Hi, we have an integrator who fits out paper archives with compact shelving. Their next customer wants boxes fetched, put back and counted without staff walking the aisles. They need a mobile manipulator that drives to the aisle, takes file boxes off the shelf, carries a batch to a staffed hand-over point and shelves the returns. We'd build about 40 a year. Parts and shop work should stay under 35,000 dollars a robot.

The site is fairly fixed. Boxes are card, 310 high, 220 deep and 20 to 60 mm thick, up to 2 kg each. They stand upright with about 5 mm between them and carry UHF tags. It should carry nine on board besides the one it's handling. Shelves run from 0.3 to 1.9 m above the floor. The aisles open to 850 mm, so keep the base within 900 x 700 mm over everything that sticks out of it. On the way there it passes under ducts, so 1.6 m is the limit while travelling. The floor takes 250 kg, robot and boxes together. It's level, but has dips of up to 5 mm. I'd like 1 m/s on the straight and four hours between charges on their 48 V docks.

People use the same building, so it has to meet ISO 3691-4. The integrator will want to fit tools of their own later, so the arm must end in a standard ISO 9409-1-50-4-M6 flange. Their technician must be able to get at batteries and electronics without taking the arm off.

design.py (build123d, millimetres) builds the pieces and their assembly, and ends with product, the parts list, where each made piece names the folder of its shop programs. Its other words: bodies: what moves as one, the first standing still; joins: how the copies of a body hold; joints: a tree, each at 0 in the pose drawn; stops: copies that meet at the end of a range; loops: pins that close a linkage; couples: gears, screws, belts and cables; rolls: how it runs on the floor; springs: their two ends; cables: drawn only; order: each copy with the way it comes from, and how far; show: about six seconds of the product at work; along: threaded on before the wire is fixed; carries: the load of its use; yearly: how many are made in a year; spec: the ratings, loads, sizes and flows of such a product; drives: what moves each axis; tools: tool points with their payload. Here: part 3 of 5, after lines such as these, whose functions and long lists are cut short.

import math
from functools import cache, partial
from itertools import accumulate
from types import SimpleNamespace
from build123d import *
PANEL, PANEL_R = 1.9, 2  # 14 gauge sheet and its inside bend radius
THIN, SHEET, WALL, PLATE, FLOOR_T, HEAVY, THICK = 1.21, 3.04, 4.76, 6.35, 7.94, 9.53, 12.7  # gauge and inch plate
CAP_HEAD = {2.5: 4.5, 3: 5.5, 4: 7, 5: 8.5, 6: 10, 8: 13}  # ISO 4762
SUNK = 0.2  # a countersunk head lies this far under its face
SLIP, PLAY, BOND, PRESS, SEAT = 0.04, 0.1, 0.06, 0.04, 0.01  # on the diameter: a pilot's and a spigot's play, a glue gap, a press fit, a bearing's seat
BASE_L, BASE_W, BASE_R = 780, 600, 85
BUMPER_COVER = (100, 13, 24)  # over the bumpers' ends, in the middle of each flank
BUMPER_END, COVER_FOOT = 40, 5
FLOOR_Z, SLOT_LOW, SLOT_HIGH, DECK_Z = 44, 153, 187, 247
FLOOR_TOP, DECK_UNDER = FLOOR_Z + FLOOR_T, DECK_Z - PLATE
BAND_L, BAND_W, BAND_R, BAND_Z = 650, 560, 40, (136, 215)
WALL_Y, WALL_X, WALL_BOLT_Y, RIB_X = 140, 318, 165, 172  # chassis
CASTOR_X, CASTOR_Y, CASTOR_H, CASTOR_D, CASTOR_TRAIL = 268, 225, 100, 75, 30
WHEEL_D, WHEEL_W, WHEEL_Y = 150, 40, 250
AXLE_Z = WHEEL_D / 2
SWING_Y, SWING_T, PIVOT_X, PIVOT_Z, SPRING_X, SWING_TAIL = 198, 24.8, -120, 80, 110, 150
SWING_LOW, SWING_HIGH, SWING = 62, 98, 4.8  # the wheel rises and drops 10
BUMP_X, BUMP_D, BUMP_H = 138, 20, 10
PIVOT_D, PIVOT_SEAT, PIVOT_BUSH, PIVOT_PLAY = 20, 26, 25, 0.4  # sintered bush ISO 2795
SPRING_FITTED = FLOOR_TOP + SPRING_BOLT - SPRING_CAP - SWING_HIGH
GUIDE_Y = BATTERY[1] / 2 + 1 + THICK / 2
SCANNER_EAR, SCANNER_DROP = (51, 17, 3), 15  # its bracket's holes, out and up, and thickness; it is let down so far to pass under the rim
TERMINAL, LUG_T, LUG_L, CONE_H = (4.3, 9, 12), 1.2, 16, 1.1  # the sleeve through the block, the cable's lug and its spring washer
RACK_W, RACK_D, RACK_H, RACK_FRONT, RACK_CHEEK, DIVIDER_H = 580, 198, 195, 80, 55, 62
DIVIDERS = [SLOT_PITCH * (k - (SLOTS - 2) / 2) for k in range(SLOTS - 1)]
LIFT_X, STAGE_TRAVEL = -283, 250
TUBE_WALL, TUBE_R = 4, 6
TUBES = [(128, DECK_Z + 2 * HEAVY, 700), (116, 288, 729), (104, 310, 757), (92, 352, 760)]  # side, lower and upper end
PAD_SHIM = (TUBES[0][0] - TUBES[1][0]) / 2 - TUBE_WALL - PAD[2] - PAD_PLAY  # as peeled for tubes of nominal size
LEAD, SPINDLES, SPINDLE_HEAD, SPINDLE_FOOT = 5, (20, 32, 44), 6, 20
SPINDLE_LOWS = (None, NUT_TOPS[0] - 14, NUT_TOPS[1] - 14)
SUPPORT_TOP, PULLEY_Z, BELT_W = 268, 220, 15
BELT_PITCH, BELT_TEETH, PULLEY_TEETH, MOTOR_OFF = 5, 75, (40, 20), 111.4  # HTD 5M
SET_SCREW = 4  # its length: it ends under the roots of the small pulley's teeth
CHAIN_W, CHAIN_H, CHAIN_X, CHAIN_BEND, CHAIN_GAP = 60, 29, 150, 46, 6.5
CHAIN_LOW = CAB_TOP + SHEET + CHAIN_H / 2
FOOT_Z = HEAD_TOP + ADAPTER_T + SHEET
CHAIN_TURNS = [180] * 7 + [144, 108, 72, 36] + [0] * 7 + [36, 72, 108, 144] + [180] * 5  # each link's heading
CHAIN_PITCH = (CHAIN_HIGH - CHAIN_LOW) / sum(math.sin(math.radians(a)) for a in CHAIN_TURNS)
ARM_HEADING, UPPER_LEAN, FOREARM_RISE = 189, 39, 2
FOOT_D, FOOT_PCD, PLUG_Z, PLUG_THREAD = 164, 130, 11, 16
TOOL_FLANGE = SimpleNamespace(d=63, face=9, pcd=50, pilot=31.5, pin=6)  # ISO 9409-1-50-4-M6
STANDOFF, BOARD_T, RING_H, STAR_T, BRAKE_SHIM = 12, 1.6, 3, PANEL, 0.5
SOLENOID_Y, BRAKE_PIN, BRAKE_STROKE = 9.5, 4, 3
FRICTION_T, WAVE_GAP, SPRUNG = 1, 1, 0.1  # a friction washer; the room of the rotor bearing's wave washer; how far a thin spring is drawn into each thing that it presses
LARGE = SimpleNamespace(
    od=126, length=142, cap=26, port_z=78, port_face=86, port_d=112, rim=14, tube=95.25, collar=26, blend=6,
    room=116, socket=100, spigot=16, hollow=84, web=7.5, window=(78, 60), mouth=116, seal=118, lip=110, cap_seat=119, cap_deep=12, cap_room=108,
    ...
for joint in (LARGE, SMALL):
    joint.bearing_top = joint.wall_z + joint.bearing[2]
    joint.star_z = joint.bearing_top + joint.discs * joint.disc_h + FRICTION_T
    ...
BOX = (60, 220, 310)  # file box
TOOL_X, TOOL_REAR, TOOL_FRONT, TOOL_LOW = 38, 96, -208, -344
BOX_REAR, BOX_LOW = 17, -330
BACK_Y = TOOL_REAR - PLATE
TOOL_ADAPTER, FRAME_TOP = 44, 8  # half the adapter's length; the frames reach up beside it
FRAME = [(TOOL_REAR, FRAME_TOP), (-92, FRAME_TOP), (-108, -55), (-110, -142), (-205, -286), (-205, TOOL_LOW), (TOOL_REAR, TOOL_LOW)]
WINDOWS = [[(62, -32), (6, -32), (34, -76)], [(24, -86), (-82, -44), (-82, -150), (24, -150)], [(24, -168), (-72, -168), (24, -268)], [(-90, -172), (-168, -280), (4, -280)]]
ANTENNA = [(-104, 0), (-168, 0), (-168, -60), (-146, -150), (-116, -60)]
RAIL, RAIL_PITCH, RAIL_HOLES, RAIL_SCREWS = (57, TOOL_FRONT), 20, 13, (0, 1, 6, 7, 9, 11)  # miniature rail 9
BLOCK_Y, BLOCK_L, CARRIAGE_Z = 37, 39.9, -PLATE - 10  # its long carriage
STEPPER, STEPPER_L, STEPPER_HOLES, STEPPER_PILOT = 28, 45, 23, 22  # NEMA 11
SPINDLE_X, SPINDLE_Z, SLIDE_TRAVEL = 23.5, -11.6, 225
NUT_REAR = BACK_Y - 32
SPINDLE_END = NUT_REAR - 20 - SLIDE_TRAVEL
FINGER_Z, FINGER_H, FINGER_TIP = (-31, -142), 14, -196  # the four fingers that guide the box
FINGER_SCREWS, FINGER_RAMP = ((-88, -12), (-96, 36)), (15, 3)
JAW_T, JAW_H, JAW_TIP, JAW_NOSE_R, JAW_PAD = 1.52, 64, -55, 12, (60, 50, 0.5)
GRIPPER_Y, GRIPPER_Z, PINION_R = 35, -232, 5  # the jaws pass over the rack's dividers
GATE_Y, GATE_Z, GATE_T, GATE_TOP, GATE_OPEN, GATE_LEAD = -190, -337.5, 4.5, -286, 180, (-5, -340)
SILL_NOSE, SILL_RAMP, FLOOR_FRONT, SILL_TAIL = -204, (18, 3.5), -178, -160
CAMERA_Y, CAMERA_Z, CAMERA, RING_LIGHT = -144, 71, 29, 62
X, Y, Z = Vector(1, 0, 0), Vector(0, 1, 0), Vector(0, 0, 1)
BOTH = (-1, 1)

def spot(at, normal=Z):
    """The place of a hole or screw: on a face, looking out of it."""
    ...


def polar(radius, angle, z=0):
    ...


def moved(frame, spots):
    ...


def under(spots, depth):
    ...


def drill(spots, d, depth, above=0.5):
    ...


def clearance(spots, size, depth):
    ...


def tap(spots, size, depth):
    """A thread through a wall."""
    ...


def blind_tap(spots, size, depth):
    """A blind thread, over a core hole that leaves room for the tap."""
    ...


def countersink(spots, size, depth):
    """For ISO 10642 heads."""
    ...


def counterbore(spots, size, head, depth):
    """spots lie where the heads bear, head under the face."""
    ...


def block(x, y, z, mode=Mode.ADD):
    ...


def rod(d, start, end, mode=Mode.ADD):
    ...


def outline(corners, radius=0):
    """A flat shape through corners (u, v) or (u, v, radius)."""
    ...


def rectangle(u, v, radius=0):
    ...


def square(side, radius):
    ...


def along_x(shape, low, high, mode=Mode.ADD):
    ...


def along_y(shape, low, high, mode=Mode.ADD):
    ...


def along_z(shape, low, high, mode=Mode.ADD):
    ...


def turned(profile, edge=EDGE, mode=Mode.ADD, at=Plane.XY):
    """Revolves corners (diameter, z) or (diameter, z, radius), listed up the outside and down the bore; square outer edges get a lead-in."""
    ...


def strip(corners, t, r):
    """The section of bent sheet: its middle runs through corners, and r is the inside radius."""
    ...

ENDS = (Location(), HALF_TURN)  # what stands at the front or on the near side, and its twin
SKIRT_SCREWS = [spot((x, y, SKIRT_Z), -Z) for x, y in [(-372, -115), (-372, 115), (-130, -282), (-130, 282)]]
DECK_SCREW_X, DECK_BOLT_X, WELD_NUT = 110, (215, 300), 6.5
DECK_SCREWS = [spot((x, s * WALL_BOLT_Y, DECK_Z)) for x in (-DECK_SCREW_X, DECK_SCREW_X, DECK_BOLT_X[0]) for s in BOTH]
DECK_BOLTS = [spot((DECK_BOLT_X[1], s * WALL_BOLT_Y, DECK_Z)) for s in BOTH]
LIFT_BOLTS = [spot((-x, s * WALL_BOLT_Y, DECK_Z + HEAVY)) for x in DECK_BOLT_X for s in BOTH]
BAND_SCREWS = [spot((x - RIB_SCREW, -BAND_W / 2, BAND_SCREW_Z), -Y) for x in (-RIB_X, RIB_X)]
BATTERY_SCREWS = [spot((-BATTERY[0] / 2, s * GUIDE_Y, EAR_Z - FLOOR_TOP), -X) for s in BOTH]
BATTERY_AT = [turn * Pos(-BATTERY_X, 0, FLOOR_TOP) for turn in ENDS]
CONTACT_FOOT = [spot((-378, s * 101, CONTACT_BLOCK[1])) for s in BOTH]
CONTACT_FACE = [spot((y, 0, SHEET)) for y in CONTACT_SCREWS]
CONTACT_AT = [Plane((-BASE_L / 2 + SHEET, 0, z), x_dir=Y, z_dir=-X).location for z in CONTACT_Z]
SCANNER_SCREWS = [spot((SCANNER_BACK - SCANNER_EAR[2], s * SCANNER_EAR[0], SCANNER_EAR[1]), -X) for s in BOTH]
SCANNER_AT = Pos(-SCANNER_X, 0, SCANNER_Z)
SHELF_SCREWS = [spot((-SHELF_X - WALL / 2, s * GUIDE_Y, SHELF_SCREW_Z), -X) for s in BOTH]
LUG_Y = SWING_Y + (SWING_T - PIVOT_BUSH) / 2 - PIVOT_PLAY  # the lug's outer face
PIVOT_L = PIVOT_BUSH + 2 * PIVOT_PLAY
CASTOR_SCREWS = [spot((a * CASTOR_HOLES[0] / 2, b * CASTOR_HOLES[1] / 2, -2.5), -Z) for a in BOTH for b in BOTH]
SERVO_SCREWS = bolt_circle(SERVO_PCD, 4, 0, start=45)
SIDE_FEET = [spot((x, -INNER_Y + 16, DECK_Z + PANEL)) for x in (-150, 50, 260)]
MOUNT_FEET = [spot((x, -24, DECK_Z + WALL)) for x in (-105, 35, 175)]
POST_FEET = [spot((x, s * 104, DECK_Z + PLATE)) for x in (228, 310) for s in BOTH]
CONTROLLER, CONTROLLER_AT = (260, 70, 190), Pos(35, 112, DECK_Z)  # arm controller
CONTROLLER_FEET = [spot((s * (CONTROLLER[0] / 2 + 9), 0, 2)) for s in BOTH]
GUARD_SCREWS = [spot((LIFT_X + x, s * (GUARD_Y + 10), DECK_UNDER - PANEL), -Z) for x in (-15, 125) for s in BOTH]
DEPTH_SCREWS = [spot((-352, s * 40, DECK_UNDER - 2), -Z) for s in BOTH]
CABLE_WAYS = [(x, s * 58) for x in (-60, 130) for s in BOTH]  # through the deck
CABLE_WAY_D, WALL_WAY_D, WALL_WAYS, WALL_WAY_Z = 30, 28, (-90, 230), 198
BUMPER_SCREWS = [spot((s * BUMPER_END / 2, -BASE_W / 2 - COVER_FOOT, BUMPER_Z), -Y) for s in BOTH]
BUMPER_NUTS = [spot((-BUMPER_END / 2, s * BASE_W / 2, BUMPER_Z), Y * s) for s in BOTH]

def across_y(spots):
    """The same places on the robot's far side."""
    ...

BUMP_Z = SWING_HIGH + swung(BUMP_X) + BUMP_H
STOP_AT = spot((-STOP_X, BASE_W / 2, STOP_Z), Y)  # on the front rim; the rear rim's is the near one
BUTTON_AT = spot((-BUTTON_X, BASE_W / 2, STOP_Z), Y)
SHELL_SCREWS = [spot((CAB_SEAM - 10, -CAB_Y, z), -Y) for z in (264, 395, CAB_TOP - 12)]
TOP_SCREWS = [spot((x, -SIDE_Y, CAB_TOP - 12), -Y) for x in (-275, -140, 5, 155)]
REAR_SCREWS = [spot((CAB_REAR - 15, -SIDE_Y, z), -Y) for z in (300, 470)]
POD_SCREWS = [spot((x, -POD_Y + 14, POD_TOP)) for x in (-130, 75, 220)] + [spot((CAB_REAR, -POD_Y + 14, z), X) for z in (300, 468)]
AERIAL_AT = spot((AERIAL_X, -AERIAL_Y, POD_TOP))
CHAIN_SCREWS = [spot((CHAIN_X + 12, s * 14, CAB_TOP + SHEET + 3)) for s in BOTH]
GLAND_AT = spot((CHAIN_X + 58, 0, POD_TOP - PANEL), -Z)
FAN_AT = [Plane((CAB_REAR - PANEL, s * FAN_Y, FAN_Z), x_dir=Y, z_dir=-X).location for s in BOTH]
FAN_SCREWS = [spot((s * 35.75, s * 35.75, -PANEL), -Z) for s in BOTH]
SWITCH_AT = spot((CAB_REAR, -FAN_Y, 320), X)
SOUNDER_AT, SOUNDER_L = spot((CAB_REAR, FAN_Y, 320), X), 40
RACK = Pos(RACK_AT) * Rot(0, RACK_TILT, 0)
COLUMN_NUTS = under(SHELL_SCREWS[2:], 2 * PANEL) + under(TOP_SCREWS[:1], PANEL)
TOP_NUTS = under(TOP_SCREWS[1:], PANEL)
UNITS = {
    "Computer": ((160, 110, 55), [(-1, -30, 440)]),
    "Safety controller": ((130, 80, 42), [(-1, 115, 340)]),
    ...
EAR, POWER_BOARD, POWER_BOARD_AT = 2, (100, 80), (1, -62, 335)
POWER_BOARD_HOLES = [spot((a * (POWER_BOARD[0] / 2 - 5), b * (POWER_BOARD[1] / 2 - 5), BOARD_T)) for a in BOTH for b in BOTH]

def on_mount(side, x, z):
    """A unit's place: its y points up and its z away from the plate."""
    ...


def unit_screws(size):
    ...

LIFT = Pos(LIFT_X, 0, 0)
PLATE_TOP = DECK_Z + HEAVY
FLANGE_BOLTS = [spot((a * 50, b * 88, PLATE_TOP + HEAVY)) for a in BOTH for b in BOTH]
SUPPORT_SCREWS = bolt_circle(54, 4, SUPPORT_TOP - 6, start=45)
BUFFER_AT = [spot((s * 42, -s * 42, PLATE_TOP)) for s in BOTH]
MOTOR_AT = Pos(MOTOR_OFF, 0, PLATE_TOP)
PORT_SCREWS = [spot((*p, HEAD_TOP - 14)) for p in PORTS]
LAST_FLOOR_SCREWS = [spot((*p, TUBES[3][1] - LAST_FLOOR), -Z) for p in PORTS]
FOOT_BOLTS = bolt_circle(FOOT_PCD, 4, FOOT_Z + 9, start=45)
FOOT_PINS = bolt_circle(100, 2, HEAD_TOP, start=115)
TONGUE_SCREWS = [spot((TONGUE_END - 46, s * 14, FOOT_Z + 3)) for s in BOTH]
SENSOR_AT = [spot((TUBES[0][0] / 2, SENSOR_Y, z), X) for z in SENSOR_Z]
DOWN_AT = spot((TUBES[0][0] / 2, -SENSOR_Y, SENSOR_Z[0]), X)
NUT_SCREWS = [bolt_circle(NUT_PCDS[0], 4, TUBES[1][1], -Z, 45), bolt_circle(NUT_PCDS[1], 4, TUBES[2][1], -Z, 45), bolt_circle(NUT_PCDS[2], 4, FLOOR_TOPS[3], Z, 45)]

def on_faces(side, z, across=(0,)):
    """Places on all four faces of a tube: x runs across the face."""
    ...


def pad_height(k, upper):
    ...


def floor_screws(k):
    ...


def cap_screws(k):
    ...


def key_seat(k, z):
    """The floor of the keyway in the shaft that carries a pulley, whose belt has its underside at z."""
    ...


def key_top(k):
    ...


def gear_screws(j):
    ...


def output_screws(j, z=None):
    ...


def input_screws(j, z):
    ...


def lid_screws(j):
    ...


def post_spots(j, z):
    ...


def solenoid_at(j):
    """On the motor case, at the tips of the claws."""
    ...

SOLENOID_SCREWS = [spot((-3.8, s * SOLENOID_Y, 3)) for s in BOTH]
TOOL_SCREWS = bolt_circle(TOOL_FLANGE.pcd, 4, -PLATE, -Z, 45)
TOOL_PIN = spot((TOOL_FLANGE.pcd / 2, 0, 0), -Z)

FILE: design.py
# ================================================================ tool
FRAME_SPOTS = [(46, -PLATE / 2), (-12, -PLATE / 2), (-80, -PLATE / 2), (TOOL_REAR - PLATE / 2, -70), (TOOL_REAR - PLATE / 2, -270), (60, BOX_LOW - PLATE / 2), (-60, BOX_LOW - PLATE / 2), (-160, BOX_LOW - PLATE / 2)]
FRAME_SCREWS = [spot((s * (TOOL_X + SHEET), y, z), X * s) for y, z in FRAME_SPOTS for s in BOTH]
ANTENNA_SCREWS = [spot((-TOOL_X - SHEET, y, -PLATE / 2), -X) for y in (-116, -156)]
BACK_SCREWS = [spot((x, TOOL_REAR, z), Y) for x, z in ((-26, -PLATE / 2), (-4, -PLATE / 2), (-22, BOX_LOW - PLATE / 2), (22, BOX_LOW - PLATE / 2))]
ADAPTER_SCREWS = [spot((s * (TOOL_X + SHEET), y, PLATE / 2), X * s) for y in (-30, 0, 30) for s in BOTH]
STEPPER_SCREWS = [spot((SPINDLE_X + a * STEPPER_HOLES / 2, BACK_Y, SPINDLE_Z + b * STEPPER_HOLES / 2), -Y) for a in BOTH for b in BOTH]
STOP_SCREW = spot((SPINDLE_X + 7.5, NUT_REAR + CAP_HEAD[4] / 2, -PLATE), -Z)  # its head is the slide's rear stop
RAIL_SEATS = [spot((0, sum(RAIL) / 2 + RAIL_PITCH * ((RAIL_HOLES - 1) / 2 - k), -PLATE - 3), -Z) for k in range(RAIL_HOLES)]
RAIL_SPOTS = [RAIL_SEATS[k] for k in RAIL_SCREWS]
BLOCK_SCREWS = [spot((a * 7.5, BLOCK_Y + b * 8, CARRIAGE_Z - SHEET), -Z) for a in BOTH for b in BOTH]
SLIDE_NUT_SCREWS = [spot((SPINDLE_X + s * 6.5, NUT_REAR - 10, CARRIAGE_Z - SHEET), -Z) for s in BOTH]
BEARING_SCREWS = [spot((SPINDLE_X + s * 8, SPINDLE_END - 12, CARRIAGE_Z + 3.7), -Z) for s in BOTH]
PUSHER_Y, PUSHER_LEG, GRIPPER_REAR = BOX_REAR + 1, 11, GRIPPER_Y + 18
PUSHER_SCREWS = [spot((0, PUSHER_Y + y, CARRIAGE_Z)) for y in (6, 28)]

GRIPPER_SCREWS = [spot((0, GRIPPER_REAR + PUSHER_LEG, GRIPPER_Z - z), Y) for z in (12, 28)]
JAW_Z, JAW_X = GRIPPER_Z + 7, BOX[0] / 2 + JAW_PAD[2]
JAW_SPOTS = [(y, JAW_Z) for y in (28, 42)]
GUIDE_SCREWS = {s: [spot((s * (TOOL_X + SHEET), y, z), X * s) for z, ys in zip(FINGER_Z, FINGER_SCREWS) for y in ys] for s in BOTH}
SILL_SCREWS = [spot((s * 16, SILL_TAIL - 8, BOX_LOW - PLATE - 4), -Z) for s in BOTH]
BRACKET_SCREWS = [spot((30, CAMERA_Y + s * 12, PANEL)) for s in BOTH]
CAMERA_SCREWS = [spot((0, CAMERA_Y + s * 12, CAMERA_Z - CAMERA / 2 - PANEL), -Z) for s in BOTH]
TOOL_WAYS, TOOL_WAY_D = [(-28, -60), (-28, -192)], 10  # for leads
TOOL_UNITS = {"Tool controller": ((-4, -96), (36, 34, 34)), "Rangefinder": ((16, -190), (20, 26, 36)), "Slide driver": ((-16, -150), (20, 56, 22))}


def tool_unit_screws(name):
    (x, y), (width, length, height) = TOOL_UNITS[name]
    return [spot((x + s * (width / 2 + 4.5), y, 2)) for s in BOTH]


def tool_socket(name, s):
    """A keyed socket's mouth."""
    (x, y), (width, length, height) = TOOL_UNITS[name]
    return Vector(x - width / 2 - 7, y + s * length / 4, height - 9)


def edge_threads(spots, cover, inside):
    blind_tap([s for s in under(spots, cover) if inside(s.position)], 3, 10)


def make_tool_adapter():
    """It stays on the flange, ISO 9409-1-50-4-M6. The tool comes up onto its dowel as a whole, and is screwed to its edges from outside."""
    with BuildPart() as adapter:
        along_z(rectangle((-TOOL_X, TOOL_X), (-TOOL_ADAPTER, TOOL_ADAPTER), 2), 0, PLATE)
        along_z(rectangle((-5, 5), (-2 * TOOL_ADAPTER, 7), 4.5), 0, PLATE, Mode.SUBTRACT)  # way for the tool cable
        countersink(under(TOOL_SCREWS, PLATE), 6, PLATE)
        drill([TOOL_PIN], TOOL_FLANGE.pin, PLATE + 1)
        blind_tap(under(ADAPTER_SCREWS, SHEET), 3, 6.5)
    return adapter.part


def make_tool_top():
    notch, clear = SPINDLE_X - STEPPER / 2 - 1, BACK_Y - 6  # round the heads of the motor's screws
    with BuildPart() as top:
        along_z(outline([(-TOOL_X, TOOL_FRONT), (TOOL_X, TOOL_FRONT), (TOOL_X, clear), (notch, clear), (notch, BACK_Y), (-TOOL_X, BACK_Y)]), -PLATE, 0)
        drill([spot((*at, 0)) for at in TOOL_WAYS], TOOL_WAY_D, PLATE + 1)
        drill([TOOL_PIN * Pos(0, 0, PLATE)], TOOL_FLANGE.pin, PLATE + 1)
        tap(under(RAIL_SPOTS, 3) + under(BEARING_SCREWS, 6.3) + under(BRACKET_SCREWS, PANEL) + [s for name in TOOL_UNITS for s in under(tool_unit_screws(name), 2)], 3, PLATE)
        tap([STOP_SCREW], 4, PLATE)
        edge_threads(FRAME_SCREWS + ANTENNA_SCREWS, SHEET, lambda p: p.Z > -PLATE)
        edge_threads(BACK_SCREWS, PLATE, lambda p: p.Z > -PLATE)
    return top.part


def make_tool_back():
    with BuildPart() as back:
        along_y(rectangle((-TOOL_X, TOOL_X), (TOOL_LOW, FRAME_TOP)), BACK_Y, TOOL_REAR)
        for z in ((-78, -32), (-150, -90), (-222, -168), (-300, -240)):
            along_y(rectangle((-24, 24), z, 8), BACK_Y, TOOL_REAR, Mode.SUBTRACT)
        countersink(BACK_SCREWS, 3, PLATE)
        drill([spot((SPINDLE_X, TOOL_REAR, SPINDLE_Z), Y)], STEPPER_PILOT + 0.3, PLATE + 1)
        clearance(STEPPER_SCREWS, 2.5, PLATE)
        edge_threads(FRAME_SCREWS, SHEET, lambda p: p.Y > BACK_Y)
    return back.part


def make_tool_floor():
    with BuildPart() as floor:
        along_z(rectangle((-TOOL_X, TOOL_X), (FLOOR_FRONT, BACK_Y)), BOX_LOW - PLATE, BOX_LOW)
        along_z(rectangle((-20, 20), (BOX_REAR + 14, BACK_Y - 16), 8), TOOL_LOW, BOX_LOW, Mode.SUBTRACT)
        tap(under(SILL_SCREWS, 4), 3, PLATE)
        edge_threads(FRAME_SCREWS, SHEET, lambda p: p.Z < BOX_LOW)
        edge_threads(BACK_SCREWS, PLATE, lambda p: p.Z < BOX_LOW)
    return floor.part


def make_tool_frame(side):
    low, high = sorted((side * TOOL_X, side * (TOOL_X + SHEET)))
    with BuildPart() as frame:
        along_x(outline(FRAME, 1), low, high)
        for window in WINDOWS:
            along_x(outline(window, 5), low, high, Mode.SUBTRACT)
        countersink([s for s in FRAME_SCREWS if s.position.X * side > 0] + GUIDE_SCREWS[side], 3, SHEET)
        clearance([s for s in ADAPTER_SCREWS if s.position.X * side > 0], 3, SHEET)
    return frame.part


def make_tag_antenna():
    with BuildPart() as antenna:
        along_x(outline(ANTENNA, 1), -TOOL_X - SHEET, -TOOL_X)
        countersink(ANTENNA_SCREWS, 3, SHEET)
    return antenna.part


def make_slide_rail():
    with BuildPart() as rail:
        block((-4.5, 4.5), RAIL, (-PLATE - 6.5, -PLATE))
        for s in BOTH:
            block((s * 3.7, s * 5), RAIL, (-PLATE - 5, -PLATE - 3), Mode.SUBTRACT)
        clearance(RAIL_SEATS, 3, 3)
        drill(under(RAIL_SEATS, -3.5), 6, 3.5)
    return rail.part


def make_slide_block():
    length = (BLOCK_Y - BLOCK_L / 2, BLOCK_Y + BLOCK_L / 2)
    with BuildPart() as carriage:
        block((-10, 10), length, (CARRIAGE_Z, -PLATE - 2))
        block((-4.55, 4.55), length, (-PLATE - 6.55, 0), Mode.SUBTRACT)
        for s in BOTH:
            block((s * 3.75, s * 5), length, (-PLATE - 4.95, -PLATE - 3.05))
        drill(under(BLOCK_SCREWS, SHEET), 3, 4)
    return carriage.part


def make_slide_motor():
    """It stands behind the tool, on its front face."""
    with BuildPart() as motor:
        along_y(Pos(SPINDLE_X, SPINDLE_Z) * square(STEPPER, 1), TOOL_REAR, TOOL_REAR + STEPPER_L)
        rod(STEPPER_PILOT, (SPINDLE_X, TOOL_REAR, SPINDLE_Z), (SPINDLE_X, TOOL_REAR - 2, SPINDLE_Z))
        drill([spot((SPINDLE_X, TOOL_REAR - 2, SPINDLE_Z), -Y)], 6.1, 22)
        drill(under(STEPPER_SCREWS, PLATE), 2.5, 4.5, above=0)
    return motor.part


def make_slide_screw():
    with BuildPart() as screw:
        rod(6, (SPINDLE_X, TOOL_REAR + 19.9, SPINDLE_Z), (SPINDLE_X, SPINDLE_END + 0.3, SPINDLE_Z))
        rod(4, (SPINDLE_X, SPINDLE_END + 0.3, SPINDLE_Z), (SPINDLE_X, SPINDLE_END - 10, SPINDLE_Z))
    return screw.part


def make_slide_nut():
    with BuildPart() as nut:
        block((SPINDLE_X - 10, SPINDLE_X + 10), (NUT_REAR - 20, NUT_REAR), (CARRIAGE_Z, -PLATE - 0.6))
        drill([spot((SPINDLE_X, NUT_REAR, SPINDLE_Z), Y)], 6.1, 21)
        drill(under(SLIDE_NUT_SCREWS, SHEET), 3, 6)
    return nut.part


def make_screw_bearing():
    """It is the slide's front stop too."""
    with BuildPart() as bearing:
        block((SPINDLE_X - 12.5, SPINDLE_X + 12.5), (SPINDLE_END - 18, SPINDLE_END), (CARRIAGE_Z + 0.5, -PLATE))
        drill([spot((SPINDLE_X, SPINDLE_END, SPINDLE_Z), Y)], 4.3, 19)
        counterbore(BEARING_SCREWS, 3, 3.2, 6.3)
    return bearing.part


def make_carriage():
    with BuildPart() as carriage:
        along_z(outline([(-14, PUSHER_Y), (13, PUSHER_Y), (13, NUT_REAR - 18), (35, NUT_REAR - 18), (35, NUT_REAR - 2), (-14, NUT_REAR - 2)], 3), CARRIAGE_Z - SHEET, CARRIAGE_Z)
        clearance(BLOCK_SCREWS + SLIDE_NUT_SCREWS, 3, SHEET)
        countersink(PUSHER_SCREWS, 3, SHEET)
    return carriage.part


def make_pusher():
    """Its front edge pushes the box out, and its leg carries the gripper."""
    top, low, back, foot = CARRIAGE_Z - SHEET, GRIPPER_Z + 14, GRIPPER_REAR + PUSHER_LEG, GRIPPER_Z - 35
    with BuildPart() as pusher:
        along_x(outline([(PUSHER_Y, top), (GRIPPER_REAR, top), (GRIPPER_REAR, low + 20), (back, low + 6), (back, foot), (GRIPPER_REAR, foot), (GRIPPER_REAR, low), (PUSHER_Y, low)], 1), -PLATE / 2, PLATE / 2)
        along_x(rectangle((PUSHER_Y + 9, GRIPPER_REAR - 9), (low + 16, top - 24), 8), -PLATE, PLATE, Mode.SUBTRACT)
        blind_tap(under(PUSHER_SCREWS, SHEET), 3, 10)
        clearance(GRIPPER_SCREWS, 3, PUSHER_LEG)
    return pusher.part


def make_gripper():
    with BuildPart() as case:
        along_y(rectangle((-35, 35), (GRIPPER_Z - 40, GRIPPER_Z), 3), GRIPPER_REAR - 32, GRIPPER_REAR)
        block((-35, 35), (GRIPPER_Y - 9, GRIPPER_Y + 9), (GRIPPER_Z - 7, GRIPPER_Z - 3), Mode.SUBTRACT)  # T-slot of the jaws' racks
        block((-35, 35), (GRIPPER_Y - 7, GRIPPER_Y + 7), (GRIPPER_Z - 3, GRIPPER_Z), Mode.SUBTRACT)
        drill([spot((0, GRIPPER_Y, GRIPPER_Z - 7))], 4.1, 10)
        drill(under(GRIPPER_SCREWS, PUSHER_LEG), 3, 8)
    return case.part


def make_gripper_finger():
    """Its outer face lies on x = 0, and it is drawn for the +x side."""
    with BuildPart() as finger:
        block((-8, 0), (-12, 12), (GRIPPER_Z + 0.1, GRIPPER_Z + 13))
        block((-8, 0), (PINION_R + 0.05, 6.95), (GRIPPER_Z - 4, GRIPPER_Z + 1))
        block((-8, 0), (-6.95, 6.95), (GRIPPER_Z - 2.9, GRIPPER_Z + 1))
        block((-40, 0), (PINION_R + 0.05, 8.95), (GRIPPER_Z - 6.95, GRIPPER_Z - 3.05))  # its rack
        drill([spot((0, y - GRIPPER_Y, z), X) for y, z in JAW_SPOTS], 3, 7)
    return finger.part


def make_gripper_pinion():
    with BuildPart() as pinion:
        turned([(0, -16.9), (4, -16.9), (4, -6.95), (2 * PINION_R, -6.95), (2 * PINION_R, -3.1), (0, -3.1)], 0.2)
    return pinion.part


def make_jaw():
    """A short, broad blade that lies flat: its x is the tool's y, and its y the tool's z. Its screws lie in line with its nose, which is blunt: the slide's 60 N press there with under 100 N/cm2.
    With its pad it is 2 thick, for gaps of 3.5 in the rack and 5 on a shelf, and it reaches 72 past the tool's mouth."""
    low, high, back, tail = JAW_Z - JAW_H / 2, JAW_Z + JAW_H / 2, GRIPPER_REAR - 33, GRIPPER_REAR - 3
    with BuildPart() as jaw:
        along_z(outline([(JAW_TIP, high, JAW_NOSE_R), (JAW_TIP, low, JAW_NOSE_R), (back, low, 5), (back, GRIPPER_Z + 1, 0.8), (tail, GRIPPER_Z + 1, 2), (tail, JAW_Z + 14, 5), (back + 10, high, 8)]), -JAW_T / 2, JAW_T / 2)
        clearance([spot((*at, JAW_T / 2)) for at in JAW_SPOTS], 3, JAW_T)
    return jaw.part


def make_jaw_pad():
    """Rubber on card, at 20 N a side, pulls with 24 N or more; 2 kg take 10.5 N to come out of the rack."""
    length, height, t = JAW_PAD
    with BuildPart() as pad:
        along_z(rectangle((BOX_REAR - 2 - length, BOX_REAR - 2), (JAW_Z - height / 2, JAW_Z + height / 2), 8), -t / 2, t / 2)
    return pad.part


def box_guide_blank(k):
    with BuildPart(mode=Mode.PRIVATE) as blank:
        along_z(rectangle((FINGER_TIP, FINGER_SCREWS[k][1] + 10), (-FINGER_H / 2, FINGER_H / 2), 3), 0, PLATE)
        tap([spot((y, 0, PLATE)) for y in FINGER_SCREWS[k]], 3, PLATE)
    return blank.part


def make_box_guide(k):
    """A blunt finger on the inside of a frame, which it lies against at z = 0. Its ramp leads the box in, and it stays within the tool."""
    run, fall = FINGER_RAMP
    with BuildPart() as guide:
        add(box_guide_blank(k))
        along_y(outline([(FINGER_TIP, PLATE - fall), (FINGER_TIP + run, PLATE), (FINGER_TIP, PLATE + 1)]), -FINGER_H, FINGER_H, Mode.SUBTRACT)
    return guide.part


def make_sill():
    """Its ramp takes a box up from a shelf that lies 3 mm too low."""
    (run, fall), lap = SILL_RAMP, FLOOR_FRONT - 0.2
    with BuildPart() as sill:
        along_x(outline([(lap, BOX_LOW), (SILL_NOSE + run, BOX_LOW), (SILL_NOSE, BOX_LOW - fall, 2), (SILL_NOSE, TOOL_LOW, 6), (SILL_TAIL, TOOL_LOW), (SILL_TAIL, BOX_LOW - PLATE), (lap, BOX_LOW - PLATE)]), -26, 32)
        drill([spot((32, GATE_Y, GATE_Z), X)], 10.2, 40)
        drill([spot((-26, GATE_Y, GATE_Z), -X)], 3 + 2 * BOND, 9)
        counterbore(SILL_SCREWS, 3, 4, 4)
        drill([spot((GATE_LEAD[0], SILL_TAIL, GATE_LEAD[1]), Y)], 3.4, SILL_TAIL - GATE_Y - 1)
    return sill.part


def make_gate_motor():
    with BuildPart() as motor:
        rod(10, (-2, GATE_Y, GATE_Z), (32, GATE_Y, GATE_Z))
        drill([spot((32, GATE_Y, GATE_Z), X)], 3.1, 8)
    return motor.part


def make_gate_shaft():
    with BuildPart() as shaft:
        rod(3, (24.1, GATE_Y, GATE_Z), (37, GATE_Y, GATE_Z))
        block((32.2, 38), (GATE_Y - 2, GATE_Y + 2), (GATE_Z + 1, GATE_Z + 2), Mode.SUBTRACT)
    return shaft.part


def make_gate():
    """Open, it hangs under the sill, so that the tool can come up to the shelf."""
    half, low = TOOL_X - 0.5, GATE_Z + 8
    with BuildPart() as gate:
        block((-half, half), (TOOL_FRONT, TOOL_FRONT + GATE_T), (low, GATE_TOP))
        for s in BOTH:
            along_x(outline([(TOOL_FRONT, low), (GATE_Y - 6, GATE_Z - 6, 5), (GATE_Y + 6, GATE_Z - 6, 5), (GATE_Y + 6, GATE_Z + 6, 5), (TOOL_FRONT + GATE_T, GATE_Z + 20), (TOOL_FRONT, GATE_Z + 20)]), *sorted((s * 32.5, s * half)))
        drill([spot((-half, GATE_Y, GATE_Z), -X)], 3.3, 6)
        drill([spot((half, GATE_Y, GATE_Z), X)], 3 + 2 * BOND, 6)
        block((32.5, half), (GATE_Y - 2, GATE_Y + 2), (GATE_Z + 1 + BOND, GATE_Z + 2))
    return gate.part


def make_camera_bracket():
    shelf = CAMERA_Z - CAMERA / 2 - PANEL / 2
    with BuildPart() as bracket:
        along_y(strip([(TOOL_X - 1, PANEL / 2), (19, PANEL / 2), (19, shelf), (-12, shelf)], PANEL, PANEL_R), CAMERA_Y - 20, CAMERA_Y + 20)
        clearance(BRACKET_SCREWS + CAMERA_SCREWS, 3, PANEL)
    return bracket.part


def make_camera():
    with BuildPart() as camera:
        along_y(Pos(0, CAMERA_Z) * square(CAMERA, 2), CAMERA_Y - 21, CAMERA_Y + 21)
        rod(10, (0, CAMERA_Y + 21, CAMERA_Z), (0, CAMERA_Y + 29, CAMERA_Z))
        drill(under(CAMERA_SCREWS, PANEL), 3, 6)
    return camera.part


LENS_AT = Plane((0, CAMERA_Y - 21, CAMERA_Z), z_dir=-Y)


def make_lens():
    with BuildPart() as lens:
        turned([(0, 0), (24, 0), (24, 32), (18, 32), (14, 28), (0, 29)], at=LENS_AT)
    return lens.part


def make_ring_light():
    with BuildPart() as light:
        turned([(24, 18), (RING_LIGHT, 18, 2), (RING_LIGHT, 34, 3), (28, 34), (24, 31)], at=LENS_AT)
    return light.part


def make_tool_unit(name):
    (x, y), (width, length, height) = TOOL_UNITS[name]
    with BuildPart() as case:
        along_z(Pos(x, y) * rectangle((-width / 2, width / 2), (-length / 2, length / 2), 2), 0, height)
        along_z(Pos(x, y) * rectangle((-width / 2 - 8, width / 2 + 8), (-5, 5), 2), 0, 2)
        if name == "Rangefinder":
            drill([spot((x, y - length / 2, z), -Y) for z in (12, 25)], 9, 1.5)
        else:
            for s in BOTH:
                rod(10, tool_socket(name, s) + X * 7, tool_socket(name, s))
        clearance(tool_unit_screws(name), 3, 2)
    return case.part


def make_file_box():
    with BuildPart() as box:
        along_z(rectangle((-BOX[0] / 2, BOX[0] / 2), (BOX_REAR - BOX[1], BOX_REAR), 2), BOX_LOW, BOX_LOW + BOX[2])
    return box.part


# ================================================================ where each copy stands, what it moves with, and the order of assembly
PLACES, BODIES, JOINS, JOINTS, COUPLES, DRIVES, STOPS, LOOPS, CABLES = {}, {"base": []}, [], [], [], [], [], [], []
HERE = Location()


def put(piece, place=HERE, body="base", joined=(), by="weld"):
    """Places one copy and gives its name."""
    PLACES.setdefault(piece, []).append(place)
    name = f"{piece}-{len(PLACES[piece])}"
    BODIES.setdefault(body, []).append(name)
    JOINS.extend([name, other, by] for other in ([joined] if isinstance(joined, str) else joined))
    return name


def copies(piece, shape):
    return [place * shape for place in PLACES[piece]]


def numbers(vector):
    return [round(v, 5) for v in vector]


def point(frame, *at):
    return (frame * Pos(*at)).position


def way(frame, direction=Z):
    return point(frame, direction) - frame.position


def step(names, direction=None, travel=40):
    names = [names] if isinstance(names, str) else list(names)
    return {"put": names, "from": numbers(direction), "travel": travel} if direction else {"put": names}


def group(name, steps, direction, travel):
    return [{"group": name, "steps": steps}, step("@" + name, direction, travel)]


def screws(kind, size, length, spots, body="base", frame=HERE, sunk=0):
    """Places screws, and gives a step for each way that they go in."""
    ways = {}
    for s in spots:
        at = frame * s * Pos(0, 0, -SUNK * (kind == "Sunk"))
        ways.setdefault(tuple(round(v, 4) + 0 for v in way(at)), []).append(put(f"{kind} screw M{size}x{length}", at, body))
    return [step(names, Vector(direction), length + 2 + sunk) for direction, names in ways.items()]


def hinge(name, on, moves, at, axis, span=None, **more):
    JOINTS.append({"name": name, "type": "hinge", "on": on, "moves": moves, "at": numbers(at), "axis": numbers(axis), **({"range": list(span)} if span else {}), **more})


def slide(name, on, moves, at, axis, span, **more):
    JOINTS.append({"name": name, "type": "slide", "on": on, "moves": moves, "at": numbers(at), "axis": numbers(axis), "range": list(span), **more})


def drive(joint, by, rated, peak, speed, brake=True):
    DRIVES.append({"joint": joint, "by": by, "rated": rated, "peak": peak, "speed": speed, "brake": brake})


def panel_part(piece, at, nut, nut_at=PANEL):
    """A part that goes through a panel from outside, with its nut behind."""
    return [step([put(name, at) for name in piece], way(at), 55), step(put(nut, at * Pos(0, 0, -nut_at) * Rot(180, 0, 0)), -way(at), 55)]


def clinch_nuts(spots, sheet, t=PANEL, body="base"):
    """Pressed into the back of a sheet, on whose front the spots lie."""
    return [step(put("Clinch nut", s * Pos(0, 0, -t) * Rot(180, 0, 0), body, sheet, "press"), -way(s), 5) for s in spots]


SIDES = {-1: "near", 1: "far"}
WHEELS = []


def pivot_at(side):
    return spot((PIVOT_X, side * LUG_Y, PIVOT_Z), Y * side)


def build_chassis():
    floor = put("Floor plate")
    walls = [put("Chassis wall", turn, joined=floor) for turn in ENDS]
    ribs = {(k, x): put("Chassis rib", turn * Pos(x, 0, 0), joined=[floor, walls[k]]) for k, turn in enumerate(ENDS) for x in (-RIB_X, RIB_X)}
    rib_at = lambda a, s: ribs[(s > 0, a * -s * RIB_X)]
    under_flange = [Pos(s * x, -WALL_BOLT_Y, DECK_UNDER - WALL - WELD_NUT) for x in (DECK_SCREW_X, *DECK_BOLT_X) for s in BOTH]
    steps = [step(floor)]
    for k, (turn, wall) in enumerate(zip(ENDS, walls)):
        steps += group(wall, [step(wall), step([put("Weld nut", turn * at, joined=wall) for at in under_flange], -Z, 10)], Z, 200)
        steps += [step([ribs[k, x] for x in (-RIB_X, RIB_X)], way(turn, -Y), 160)]
    for s, side in SIDES.items():
        lug = put("Pivot lug", Pos(0, s * (LUG_Y - HEAVY / 2), 0), joined=[floor, rib_at(-1, s)])
        steps += group(f"{side} pivot", [step(lug), step(put("Pivot pin", pivot_at(s), joined=lug), -Y * s, 40)], Z, 200)
        at = Pos(BUMP_X, s * (SWING_Y + SWING_T / 2), BUMP_Z + HEAVY / 2) * Rot(180 * (s > 0), 0, 0)
        steps += [{"put": [put("Bump plate", at, joined=[walls[s > 0], rib_at(1, s)])], "path": [[-50, 0, 0], [0, 160 * s, 0]]}]
    steps += [step([put("Battery guide", turn * Pos(0, s * GUIDE_Y, 0), joined=floor) for turn in ENDS for s in BOTH], Z, 200)]
    for a in BOTH:
        plates = [put("Castor plate", Pos(a * CASTOR_X, s * CASTOR_Y, CASTOR_H + HEAVY / 2) * Rot(180 * (s < 0), 0, 0) * Rot(0, 180 * (a < 0), 0), joined=[walls[s > 0], rib_at(a, s)]) for s in BOTH]
        steps.append(step(plates, X * a, 150))
    return steps


def build_running_gear():
    steps = []
    for s, side in SIDES.items():
        for a, end in ((-1, "front"), (1, "rear")):
            name, at = f"{side} {end} castor", Pos(a * CASTOR_X, s * CASTOR_Y, CASTOR_H)
            axle = at * Pos(-CASTOR_TRAIL, 0, CASTOR_D / 2 - CASTOR_H) * Rot(90, 0, 0)
            unit = [put("Castor top", at), put("Castor fork", at, name), put("Castor wheel", axle, name + " wheel")]
            hinge(name, "base", name, at.position, Z)
            hinge(name + " wheel", name, name + " wheel", axle.position, Y)
            WHEELS.append([name + " wheel", unit[2]])
            steps += [step(unit, -Z, 100), *screws("Button", 8, 12, CASTOR_SCREWS, frame=at)]
        arm_body, wheel_body, out = f"{side} swing arm", f"{side} wheel", Y * s
        middle = s * (SWING_Y + SWING_T / 2)
        flange = Plane((0, s * SWING_Y, AXLE_Z), x_dir=X, z_dir=out).location
        arm = put("Swing arm", Pos(0, middle, 0), arm_body)
        bush = put("Pivot bush", spot((PIVOT_X, middle - PIVOT_BUSH / 2, PIVOT_Z), Y), arm_body, arm, "press")
        motor = [put("Wheel drive", flange, arm_body), put("Wheel shaft", flange, wheel_body)]
        wheel = put("Drive wheel", flange, wheel_body)
        bump = put("Bump stop", spot((BUMP_X, middle, BUMP_Z), -Z))
        steps += [step(bump, -Z, 10)] + group(arm_body, [step(arm), step(bush, out, 30), step(motor, -out, 50), *screws("Cap", 5, 35, under(SERVO_SCREWS, -SWING_T), arm_body, flange), step(wheel, out, 45),
                                  step(put("Wheel washer", flange * Pos(0, 0, 46), wheel_body), out, 30), *screws("Cap", 6, 16, [spot((0, 0, 48))], wheel_body, flange)], out, 300)
        spring = put("Wheel spring", Pos(SPRING_X, middle, SWING_HIGH))
        steps += [step(put("Stop washer", pivot_at(s) * Pos(0, 0, PIVOT_L)), out, 10), *screws("Cap", 6, 12, [Pos(0, 0, PIVOT_L + 3)], frame=pivot_at(s))]
        steps += [step(spring, Z, 70), step(put("Spring cap", Pos(SPRING_X, middle, SWING_HIGH + SPRING_FITTED)), Z, 20), step(put("Spring bolt", Pos(SPRING_X, middle, FLOOR_TOP)), Z, 140),
                  step(put("Thin nut M8", Pos(SPRING_X, middle, FLOOR_Z - 4)), -Z, 10)]
        hinge(arm_body, "base", arm_body, (PIVOT_X, middle, PIVOT_Z), -Y, (-SWING, SWING))  # it drops in a dip, and when a sill lifts the chassis by its castors
        hinge(wheel_body, arm_body, wheel_body, (0, s * WHEEL_Y, AXLE_Z), -Y)
        drive(wheel_body, motor, 23, 60, 900)
        STOPS.extend([{"joint": arm_body, "at": SWING, "between": [arm, bump]}, {"joint": arm_body, "at": -SWING, "between": [arm, "Floor plate-1"]}])
        SPRINGS.append({"copy": spring, "from": ["base", [SPRING_X, middle, SWING_HIGH + SPRING_FITTED]], "to": [arm_body, [SPRING_X, middle, SWING_HIGH]]})
        WHEELS.insert(0, [wheel_body, wheel])
    return steps


def build_deck():
    steps = [step([put("Wall grommet", turn * spot((x, -WALL_Y - WALL, WALL_WAY_Z), -Y)) for x in WALL_WAYS], way(turn, -Y), 12) for turn in ENDS]
    deck = put("Deck")
    rims = [put("Rim", turn, joined=deck) for turn in ENDS]
    lid = [step(deck)] + [step(rim, way(turn, -X), 400) for rim, turn in zip(rims, ENDS)] + [step([put("Deck grommet", Pos(*at, DECK_Z)) for at in CABLE_WAYS], Z, 12)]
    for rim, turn in zip(rims, ENDS):
        end = Plane((-BASE_L / 2 + PANEL, 0, SLOT_HIGH), x_dir=-Y, z_dir=-X).location
        flank = Plane((0, -BASE_W / 2 + PANEL, SLOT_HIGH), x_dir=X, z_dir=-Y).location
        lid += [step(put("End light", turn * end, joined=rim, by="glue"), way(turn, X), 10), step(put("Side light", turn * flank, joined=rims, by="glue"), way(turn, Y), 10)]
        lid += [step(put("Depth camera", turn), way(turn, X), 10), *screws("Cap", 4, 8, DEPTH_SCREWS, frame=turn)]
        lid += panel_part(["Stop button", "Stop head"], turn * STOP_AT, "Panel nut M22") + panel_part(["Push button"], turn * BUTTON_AT, "Panel nut M19")
    lid += [step(put("Belt guard"), -Z, 10), *screws("Button", 4, 8, GUARD_SCREWS)]
    return steps + group("deck", lid, Z, 70) + screws("Sunk", 8, 20, DECK_SCREWS) + screws("Cap", 8, 20, DECK_BOLTS)


def build_base_covers():
    """All of it goes in under the deck, and comes out that way for service."""
    steps = []
    for turn, at in zip(ENDS, BATTERY_AT):
        steps += [step(put("Battery", at), way(turn, -X), 350), *screws("Cap", 6, 16, BATTERY_SCREWS, frame=at)]
    for turn in ENDS:
        steps += [{"put": [put("Band", turn)], "path": [[0, 0, SLOT_HIGH - 1 - BAND_Z[1]], numbers(way(turn, -Y) * 290)]}, *screws("Button", 4, 6, BAND_SCREWS, frame=turn)]
    for turn in ENDS:
        steps += [step(put("Scanner shelf", turn), way(turn, -X), 110), *screws("Cap", 6, 16, SHELF_SCREWS, frame=turn)]
        steps += [{"put": [put("Scanner", turn * SCANNER_AT)], "path": [[0, 0, -SCANNER_DROP], numbers(way(turn, -X) * 110)]}, *screws("Cap", 5, 8, SCANNER_SCREWS, frame=turn * SCANNER_AT)]
    contacts = [step(put("Contact block"))]
    for at in CONTACT_AT:
        *plain, terminal = [at * s * Pos(0, 0, -SHEET) * Rot(180, 0, 0) for s in CONTACT_FACE]
        contacts += [step(put("Contact strip", at), -X, 10), *screws("Sunk", 4, 20, CONTACT_FACE[:-1], frame=at), *screws("Sunk", 4, 25, CONTACT_FACE[-1:], frame=at)]
        contacts += [step([put(piece, s * Pos(0, 0, 14 - SHEET + z)) for s in plain], X, 12) for piece, z in (("Washer M4", 0), ("Nut M4", 0.8))]
        # the current runs from the strip through a brass sleeve into the lug, and no plastic lies in that screw's grip
        stack = zip(("Terminal sleeve", "Cable lug", "Cone washer", "Nut M4"), accumulate((0, TERMINAL[2], LUG_T, CONE_H)))
        contacts += [step(put(piece, terminal * Pos(0, 0, z)), X, 25) for piece, z in stack]
    steps += [*group("charging contacts", contacts, -X, 40), *screws("Cap", 5, 12, CONTACT_FOOT)]
    for turn, piece in zip(ENDS, ("Front skirt", "Rear skirt")):
        skirt = put(piece, turn)
        outside = [step(skirt), step(put("Slot floor", turn, joined=skirt), Z, 10), *clinch_nuts(moved(turn, BUMPER_NUTS), skirt), step(put("Bumper", turn, joined=skirt, by="glue"), -Z, 20)]
        steps += [*group(piece, outside, way(turn, -X), 400), *screws("Button", 5, 10, SKIRT_SCREWS, frame=turn)]
    for turn in ENDS:
        steps += [step(put("Bumper cover", turn), way(turn, -Y), 20), *screws("Button", 4, 10, BUMPER_SCREWS, frame=turn, sunk=BUMPER_COVER[1] - COVER_FOOT)]
    return steps


STAGES = ["base", "second stage", "third stage", "lift head"]
NTHS, LIFT_SCREWS = ("First", "Second", "Third"), ("lift screw", "second lift screw", "third lift screw")

def build_lift():
    tubes = [put(name, LIFT, body) for name, body in zip(("First tube", "Second tube", "Third tube", "Fourth tube"), STAGES)]

    def pads(k, upper):
        side = TUBES[k][0] - 2 * TUBE_WALL * upper
        places = [LIFT * at * Rot(0, 180 * upper, 0) for at in on_faces(side, pad_height(k, upper))]
        return [s for at in places for s in (step(put("Upper pad shim" if upper else "Lower pad shim", at, STAGES[k]), way(at), 6), step(put("Guide pad", at * Pos(0, 0, PAD_SHIM), STAGES[k], tubes[k], "press"), way(at), 6))]

    floors = [put(name, LIFT, body) for name, body in zip(("Second floor", "Third floor", "Fourth floor"), STAGES[1:])]
    spindles = [put(f"{nth} spindle", LIFT, body) for nth, body in zip(NTHS, LIFT_SCREWS)]
    nuts = [put(f"{nth} nut", LIFT, body) for nth, body in zip(NTHS, STAGES[1:])]
    steps = [step(spindles + nuts), step(floors[2], Z, 350), *screws("Cap", 5, 16, NUT_SCREWS[2], STAGES[3], LIFT)]
    steps += [step(tubes[3], Z, 340), *screws("Sunk", 6, 25, LAST_FLOOR_SCREWS, STAGES[3], LIFT), *pads(3, False)]
    for k, name in ((2, "third tube"), (1, "second tube")):
        steps += group(name, [step(tubes[k]), *pads(k, True)], Z, 480)
        steps += [step(floors[k - 1], -Z, 110), *screws("Cap", 5, 20, NUT_SCREWS[k - 1], STAGES[k], LIFT), *screws("Sunk", 4, 12, floor_screws(k), STAGES[k], LIFT), *pads(k, False)]
    steps += group("first tube", [step(tubes[0]), step(put("Lift flange", LIFT, joined=tubes[0]), -Z, 15), *pads(0, True), step([put("End sensor", LIFT * s) for s in SENSOR_AT] + [put("Down sensor", LIFT * DOWN_AT)], X, 10)], Z, 520)
    buffers = [put("Buffer", LIFT * s) for s in BUFFER_AT]
    motor = [put("Lift motor", LIFT * MOTOR_AT), put("Lift motor shaft", LIFT * MOTOR_AT, "lift motor")]
    steps += group("lift plate", [step(put("Lift plate", LIFT)), step(buffers, Z, 12), step([put("Screw support", LIFT), put("Support sleeve", LIFT, LIFT_SCREWS[0])], Z, 15),
                                  *screws("Cap", 5, 14, SUPPORT_SCREWS, frame=LIFT), step(motor, Z, 45), step(put("Motor nut plate", LIFT * MOTOR_AT), -Z, 30),
                                  *screws("Cap", 5, 25, under(SERVO_SCREWS, -8), frame=LIFT * MOTOR_AT)], -Z, 250)
    steps += [step(put("Lock nut", LIFT * Pos(0, 0, DECK_Z - 8.5), LIFT_SCREWS[0]), -Z, 30), *screws("Cap", 8, 18, FLANGE_BOLTS, frame=LIFT)]
    pulleys = []
    for k, (shaft, at, body) in enumerate((("Screw", LIFT, LIFT_SCREWS[0]), ("Motor", LIFT * Pos(MOTOR_OFF, 0, 0), "lift motor"))):
        pulleys.append(put(f"{shaft} pulley", at * Pos(0, 0, PULLEY_Z), body))
        steps += [step(put(f"{shaft} key", at * key_seat(k, PULLEY_Z).location, body), X, 8), step(pulleys[-1], -Z, 25),
                  step(put("Set screw M4x4", at * spot((key_top(k) + SET_SCREW, 0, PULLEY_Z + BELT_W / 2), X), body), X, 30)]
    belt = put("Lift belt", LIFT * Pos(0, 0, PULLEY_Z))
    steps.append({"put": [belt], "in_place": "wound"})  # it is slid on with both pulleys, and tensioned by the motor
    # Each stage is driven up and down by its own nut. The spindles turn as one, with a lead angle of 3.1 degrees in all, so the lift stays where it is without belt or brake.
    slides = ("lift", "lift third stage", "lift fourth stage")
    for k, (name, screw) in enumerate(zip(slides, LIFT_SCREWS)):
        slide(name, STAGES[k], STAGES[k + 1], (LIFT_X, 0, TUBES[k][2]), Z, (0, STAGE_TRAVEL))
        hinge(screw, STAGES[k], screw, (LIFT_X, 0, SPINDLE_LOWS[k] or SUPPORT_TOP), Z)
        STOPS.append({"joint": name, "at": STAGE_TRAVEL, "between": [(spindles[1:] + nuts[2:])[k], spindles[k]]})
    hinge("lift motor", "base", "lift motor", (LIFT_X + MOTOR_OFF, 0, PLATE_TOP), Z)
    COUPLES.extend([{"follows": LIFT_SCREWS[0], "drive": "lift", "ratio": -360 / LEAD, "between": [spindles[0], nuts[0]], "unit": True},
                    {"follows": "lift motor", "drive": LIFT_SCREWS[0], "between": pulleys[::-1], "belt": belt}])
    for k in (1, 2):
        COUPLES.extend([{"follows": LIFT_SCREWS[k], "drive": LIFT_SCREWS[k - 1], "ratio": 1, "between": [spindles[k], spindles[k - 1]], "unit": True},
                        {"follows": slides[k], "drive": LIFT_SCREWS[k], "ratio": -LEAD / 360, "between": [nuts[k], spindles[k]], "unit": True}])
    STOPS.append({"joint": "lift", "at": 0, "between": [floors[0], buffers[0]]})
    drive("lift", motor, 3500, 6000, 31)  # a third of each at the head: 1.27 N m, 4 to 1, 2 to 1, and spindles that pass 30 % of it
    return group("lift", steps, Z, 40) + screws("Cap", 8, 30, LIFT_BOLTS)


def build_electrics():
    steps = [step(put("Mounting plate"))]
    for name, (size, places) in UNITS.items():
        for at in (on_mount(*p) for p in places):
            steps += [step(put(name, at), way(at), 20), *screws("Cap", 4, 6, unit_screws(size), frame=at)]
    at = on_mount(*POWER_BOARD_AT)
    board = at * Pos(0, 0, STANDOFF)
    steps += [step([put("Standoff", at * s) for s in under(POWER_BOARD_HOLES, BOARD_T)], Y, 10), step(put("Power board", board), Y, 20), *screws("Cap", 3, 6, POWER_BOARD_HOLES, frame=board)]
    steps = group("electrics", steps, Z, 300) + screws("Cap", 5, 10, MOUNT_FEET)
    return steps + [step(put("Arm controller", CONTROLLER_AT), Y, 200), *screws("Cap", 5, 8, CONTROLLER_FEET, frame=CONTROLLER_AT)]


FLIPS = dict(zip(SIDES.items(), (list, across_y)))


def build_cabinet():
    foot = put("Post foot")
    post = put("Post", joined=foot)
    back = put("Post back", joined=[foot, post])
    tray = put("Rack tray", RACK, joined=[post, back])
    rack = [step(tray), *[step(put("Rack end", RACK * Pos(0, s * (RACK_W - PANEL) / 2, 0), joined=tray), Y * s, 20) for s in BOTH], step([put("Divider", RACK * Pos(0, y, 0), joined=tray) for y in DIVIDERS], way(RACK), 200)]
    welded = [step(foot), step(post, Z, 20), step(back, X, 20), *group("rack", rack, way(RACK), 20), step(put("Post collar", joined=post), -X, 40),
              step(put("Cable gland", GLAND_AT), -Z, 15), step(put("Panel nut M16", GLAND_AT * Pos(0, 0, -PANEL - 3)), Z, 10)]
    steps = []
    for (s, side), flip in FLIPS.items():
        panel = put(f"{side.title()} side")
        aerial = Pos(flip([AERIAL_AT])[0].position)
        steps += group(f"{side} side", [step(panel), *clinch_nuts(flip(under(SHELL_SCREWS[:2], PANEL)), panel), step(put(f"{side.title()} pod", joined=panel), Y * s, 20),
                                        step(put("Aerial", aerial), Z, 15), step(put("Panel nut M8", aerial * Pos(0, 0, -PANEL - 3)), -Z, 12)], Y * s, 150)
        steps += screws("Button", 4, 8, flip(SIDE_FEET))
    return steps + group("post", welded, Z, 320) + screws("Cap", 6, 14, POST_FEET)


def build_cabinet_covers():
    """They go on last, and come off with lift, arm and rack in place."""
    both = lambda spots: spots + across_y(spots)
    cover = put("Rear cover")
    rear = [step(cover), *clinch_nuts(both(under(REAR_SCREWS, PANEL)), cover)] + panel_part(["Main switch"], SWITCH_AT, "Panel nut M22") + panel_part(["Sounder"], SOUNDER_AT, "Panel nut M22")
    for at in FAN_AT:
        rear += [step(put("Fan", at), -X, 20), *screws("Button", 4, 30, FAN_SCREWS, frame=at), step([put("Nut M4", at * Pos(s.position.X, s.position.Y, 25)) for s in FAN_SCREWS], -X, 8)]
    steps = group("rear cover", rear, X, 180) + screws("Button", 4, 6, both(REAR_SCREWS))
    cover = put("Column cover")
    steps += group("column cover", [step(cover), *clinch_nuts(both(COLUMN_NUTS), cover)], -X, 160)
    cover = put("Top cover")
    steps += [{"group": "top cover", "steps": [step(cover), *clinch_nuts(both(TOP_NUTS) + under(CHAIN_SCREWS, SHEET + 3), cover)]}, {"put": ["@top cover"], "path": [[0, 0, 30], [0, -400, 0]]}]
    steps += screws("Button", 4, 6, both(TOP_SCREWS))
    shell = put("Front shell")
    inset = put("Front inset", joined=shell, by="glue")
    steps += group("front shell", [step(shell), step(inset, X, 20), step(put("Edge light", joined=inset, by="glue"), X, 12)], -X, 100)
    steps += screws("Button", 4, 6, both(SHELL_SCREWS[:2])) + screws("Button", 4, 8, both(SHELL_SCREWS[2:]))
    for (s, side), flip in FLIPS.items():
        cover = put(f"{side.title()} cover")
        steps += group(f"{side} cover", [step(cover), *clinch_nuts(flip(under(POD_SCREWS, PANEL)), cover)], Y * s, 30) + screws("Button", 4, 6, flip(POD_SCREWS))
    return steps


def build_lift_top():
    steps = []
    for k, (piece, length) in enumerate((("Lift collar", 14), ("Second cap", 10), ("Third cap", 12))):
        steps += [step(put(piece, LIFT, STAGES[k]), Z, 110), *screws("Sunk", 4, length, cap_screws(k), STAGES[k], LIFT)]
    head = STAGES[3]
    plate = put("Lift head", LIFT, head)
    steps += [step(plate, Z, 20), *screws("Cap", 6, 30, PORT_SCREWS, head, LIFT)]
    steps += [step([put("Foot dowel", LIFT * s, head, plate, "press") for s in under(FOOT_PINS, 10)], Z, 15), step(put("Arm adapter", LIFT, head), Z, 30)]
    tongue = put("Chain tongue", LIFT, head)
    steps += group("tongue", [step(tongue), *clinch_nuts(under(moved(LIFT, TONGUE_SCREWS), 3), tongue, SHEET, head)], Z, 20)
    flat = LIFT * Pos(LARGE.od / 2 - 1, 0, FOOT_Z + PLUG_Z)
    socket = put("Arm socket", flat * Rot(0, 90, 0), head)
    steps += group("foot", [step(put("Arm foot", LIFT, head)), step(socket, X, 35)], Z, 20) + screws("Cap", 8, 35, FOOT_BOLTS, head, LIFT)
    return steps + [step(put("Arm plug", flat, head, socket, "clamp"), X, 25)]  # its own locking clip holds it


def build_chain():
    at, before, head = Vector(CHAIN_X, 0, CHAIN_LOW), "base", STAGES[3]
    chain = [put("Chain anchor", Pos(at))]
    for k, heading in enumerate(CHAIN_TURNS):
        body = f"chain link {k + 1}"
        CHAIN_LINKS.append((body, Pos(at) * Rot(0, -heading, 0)))
        chain.append(put("Chain link", CHAIN_LINKS[-1][1], body))
        bend = heading - ([180] + CHAIN_TURNS)[k]
        # a link bends either way, by up to 46 degrees; its weight keeps the chain 110 off the rack over the whole lift
        hinge(body, before, body, at, -Y, (-CHAIN_BEND - bend, CHAIN_BEND - bend), limp=True)
        at, before = at + Vector(math.cos(math.radians(heading)), 0, math.sin(math.radians(heading))) * CHAIN_PITCH, body
    chain.append(put("Chain end", Pos(at), head))
    LOOPS.append({"between": [before, head], "at": numbers(at), "axis": [0, 1, 0]})
    steps = [step([chain[0], chain[-1]], Z, 30), *screws("Button", 4, 10, CHAIN_SCREWS, sunk=CHAIN_H), *screws("Button", 4, 8, TONGUE_SCREWS, head, LIFT, CHAIN_H)]
    return steps + [{"put": chain[first:-1:2], "in_place": "opened"} for first in (1, 2)]  # the chain comes whole, and its cheeks spring over the end brackets' pins


def build_joint(name, j, frame, out_frame, case, output, flange="output flange", cap="cap"):
    """One joint, built aside, and the steps that cap it on the arm: frame carries the housing, and out_frame what turns with the output."""
    size, rotor, axis = "Large" if j is LARGE else "Small", name + " rotor", way(frame)
    piece = lambda kind, at, body, *join: put(f"{size} {kind}", at, body, *join)
    at_z = lambda z: frame * Pos(0, 0, z)
    gear = [piece("reducer", frame, case), piece("reducer output", out_frame, output), piece("wave generator", frame, rotor)]
    shaft, motor_case = piece("rotor shaft", frame, rotor), piece("motor case", frame, case)
    motor = [piece("stator", frame, case, motor_case, "glue"), piece("rotor", frame, rotor, shaft, "glue")]
    bearing = [piece("bearing inner", at_z(j.wall_z), rotor, shaft, "press"), piece("bearing outer", at_z(j.wall_z), case)]
    steady = [piece("tube bearing inner", at_z(j.steady_z), output), piece("tube bearing outer", at_z(j.steady_z), rotor, shaft, "press")]
    # The small shaft takes its bearing aside, with its flange on the anvil, and the rotor passes over that bearing later.
    # The large bearing would cover the shaft's screws, so it follows them, with the anvil under the wave generator's open end.
    early, late = ([], [step(bearing, axis, 25)]) if j is LARGE else ([step(bearing, axis, 25)], [])
    steps = [step(gear), *group(name + " shaft", [step(shaft), step(steady, -axis, 30), *early], axis, 10), *screws("Cap", 3, 35 if j is LARGE else 6, input_screws(j, j.input_seat), rotor, frame)]
    steps += [step(motor[1], axis, 60), *late, step(piece("wave washer", at_z(j.bearing_top), case), axis, 15)]
    steps += group(name + " stator", [step(motor_case), step(motor[0], -axis, 75)], axis, 100)
    discs = [piece("disc spring", at_z(j.bearing_top + (k + k % 2) * j.disc_h) * Rot(180 * (k % 2), 0, 0), rotor) for k in range(j.discs)]
    washers = [piece("friction washer", at_z(z), rotor) for z in (j.star_z - FRICTION_T, j.star_z + STAR_T)]
    star = piece("brake star", at_z(j.star_z), name + " star")
    retainer = [piece("brake shim", at_z(j.clip_z - BRAKE_SHIM), rotor), piece("circlip", at_z(j.clip_z), rotor, shaft, "snap")]
    steps += [step(copy, axis, 15) for copy in (*discs, washers[0], star, washers[1], *retainer, piece("rotor magnet", at_z(j.hub_z), rotor, shaft, "glue"))]
    hinge(name + " star", rotor, name + " star", point(frame, 0, 0, j.star_z), axis, holds_by=[washers[0], star])
    brake = [put("Solenoid", frame * solenoid_at(j), case), put("Brake pin", frame * solenoid_at(j), name + " brake")]
    steps += [step(brake, axis, 15), *screws("Cap", 3, 6, SOLENOID_SCREWS, case, frame * solenoid_at(j))]
    slide(name + " brake", case, name + " brake", point(frame * solenoid_at(j), 3, 0, 0), -axis, (0, BRAKE_STROKE), holds_by=brake)
    steps += [step([put("Standoff", frame * s, case) for s in post_spots(j, j.case_end)], axis, 15), step(piece("joint board", at_z(j.board_z), case), axis, 25), *screws("Cap", 3, 6, post_spots(j, j.board_z + BOARD_T), case, frame)]
    housing = piece("housing", frame, case)
    steps += [step(housing, axis, j.length), *screws("Cap", j.screw, 25 if j is LARGE else 20, gear_screws(j), case, frame), step(piece("lip seal", frame, case, housing, "press"), -axis, 10)]
    plate = piece(flange, out_frame, output)
    duct = piece("cable tube", out_frame, output, plate, "glue")
    steps += group(name + " flange", [step(plate), step(duct, axis, 15)], -axis, j.duct_end + 5) + screws("Cap", j.screw, 14 if j is LARGE else 12, output_screws(j), output, out_frame)
    steps += [step(piece("output magnet", at_z(j.duct_end - RING_H), output, duct, "clamp"), axis, 60)]
    closing = [step(piece("O ring", at_z(j.length - j.cap_deep + 1.1), case), axis, 20), step(piece(cap, at_z(j.length), case), axis, 30), *screws("Sunk", 3, 8 if j is LARGE else 6, lid_screws(j), case, frame)]
    hinge(rotor, case, rotor, frame.position, axis)
    COUPLES.append({"follows": rotor, "drive": name, "ratio": -100, "between": [gear[2], gear[1]], "unit": True})
    drive(name, motor, *((140, 200, 150) if j is LARGE else (14, 36, 180)))
    return steps, closing


def frame_at(origin, x, z):
    return Plane(origin, x_dir=x, z_dir=z).location


def in_socket(socket, j):
    """Where a joint's output stands whose spigot fills that socket."""
    return socket * Pos(0, 0, j.rim)


OUTWARD = polar(1, ARM_HEADING)
ACROSS = Z.cross(OUTWARD)
UPWARD = Z * math.cos(math.radians(UPPER_LEAN)) - ACROSS * math.sin(math.radians(UPPER_LEAN))
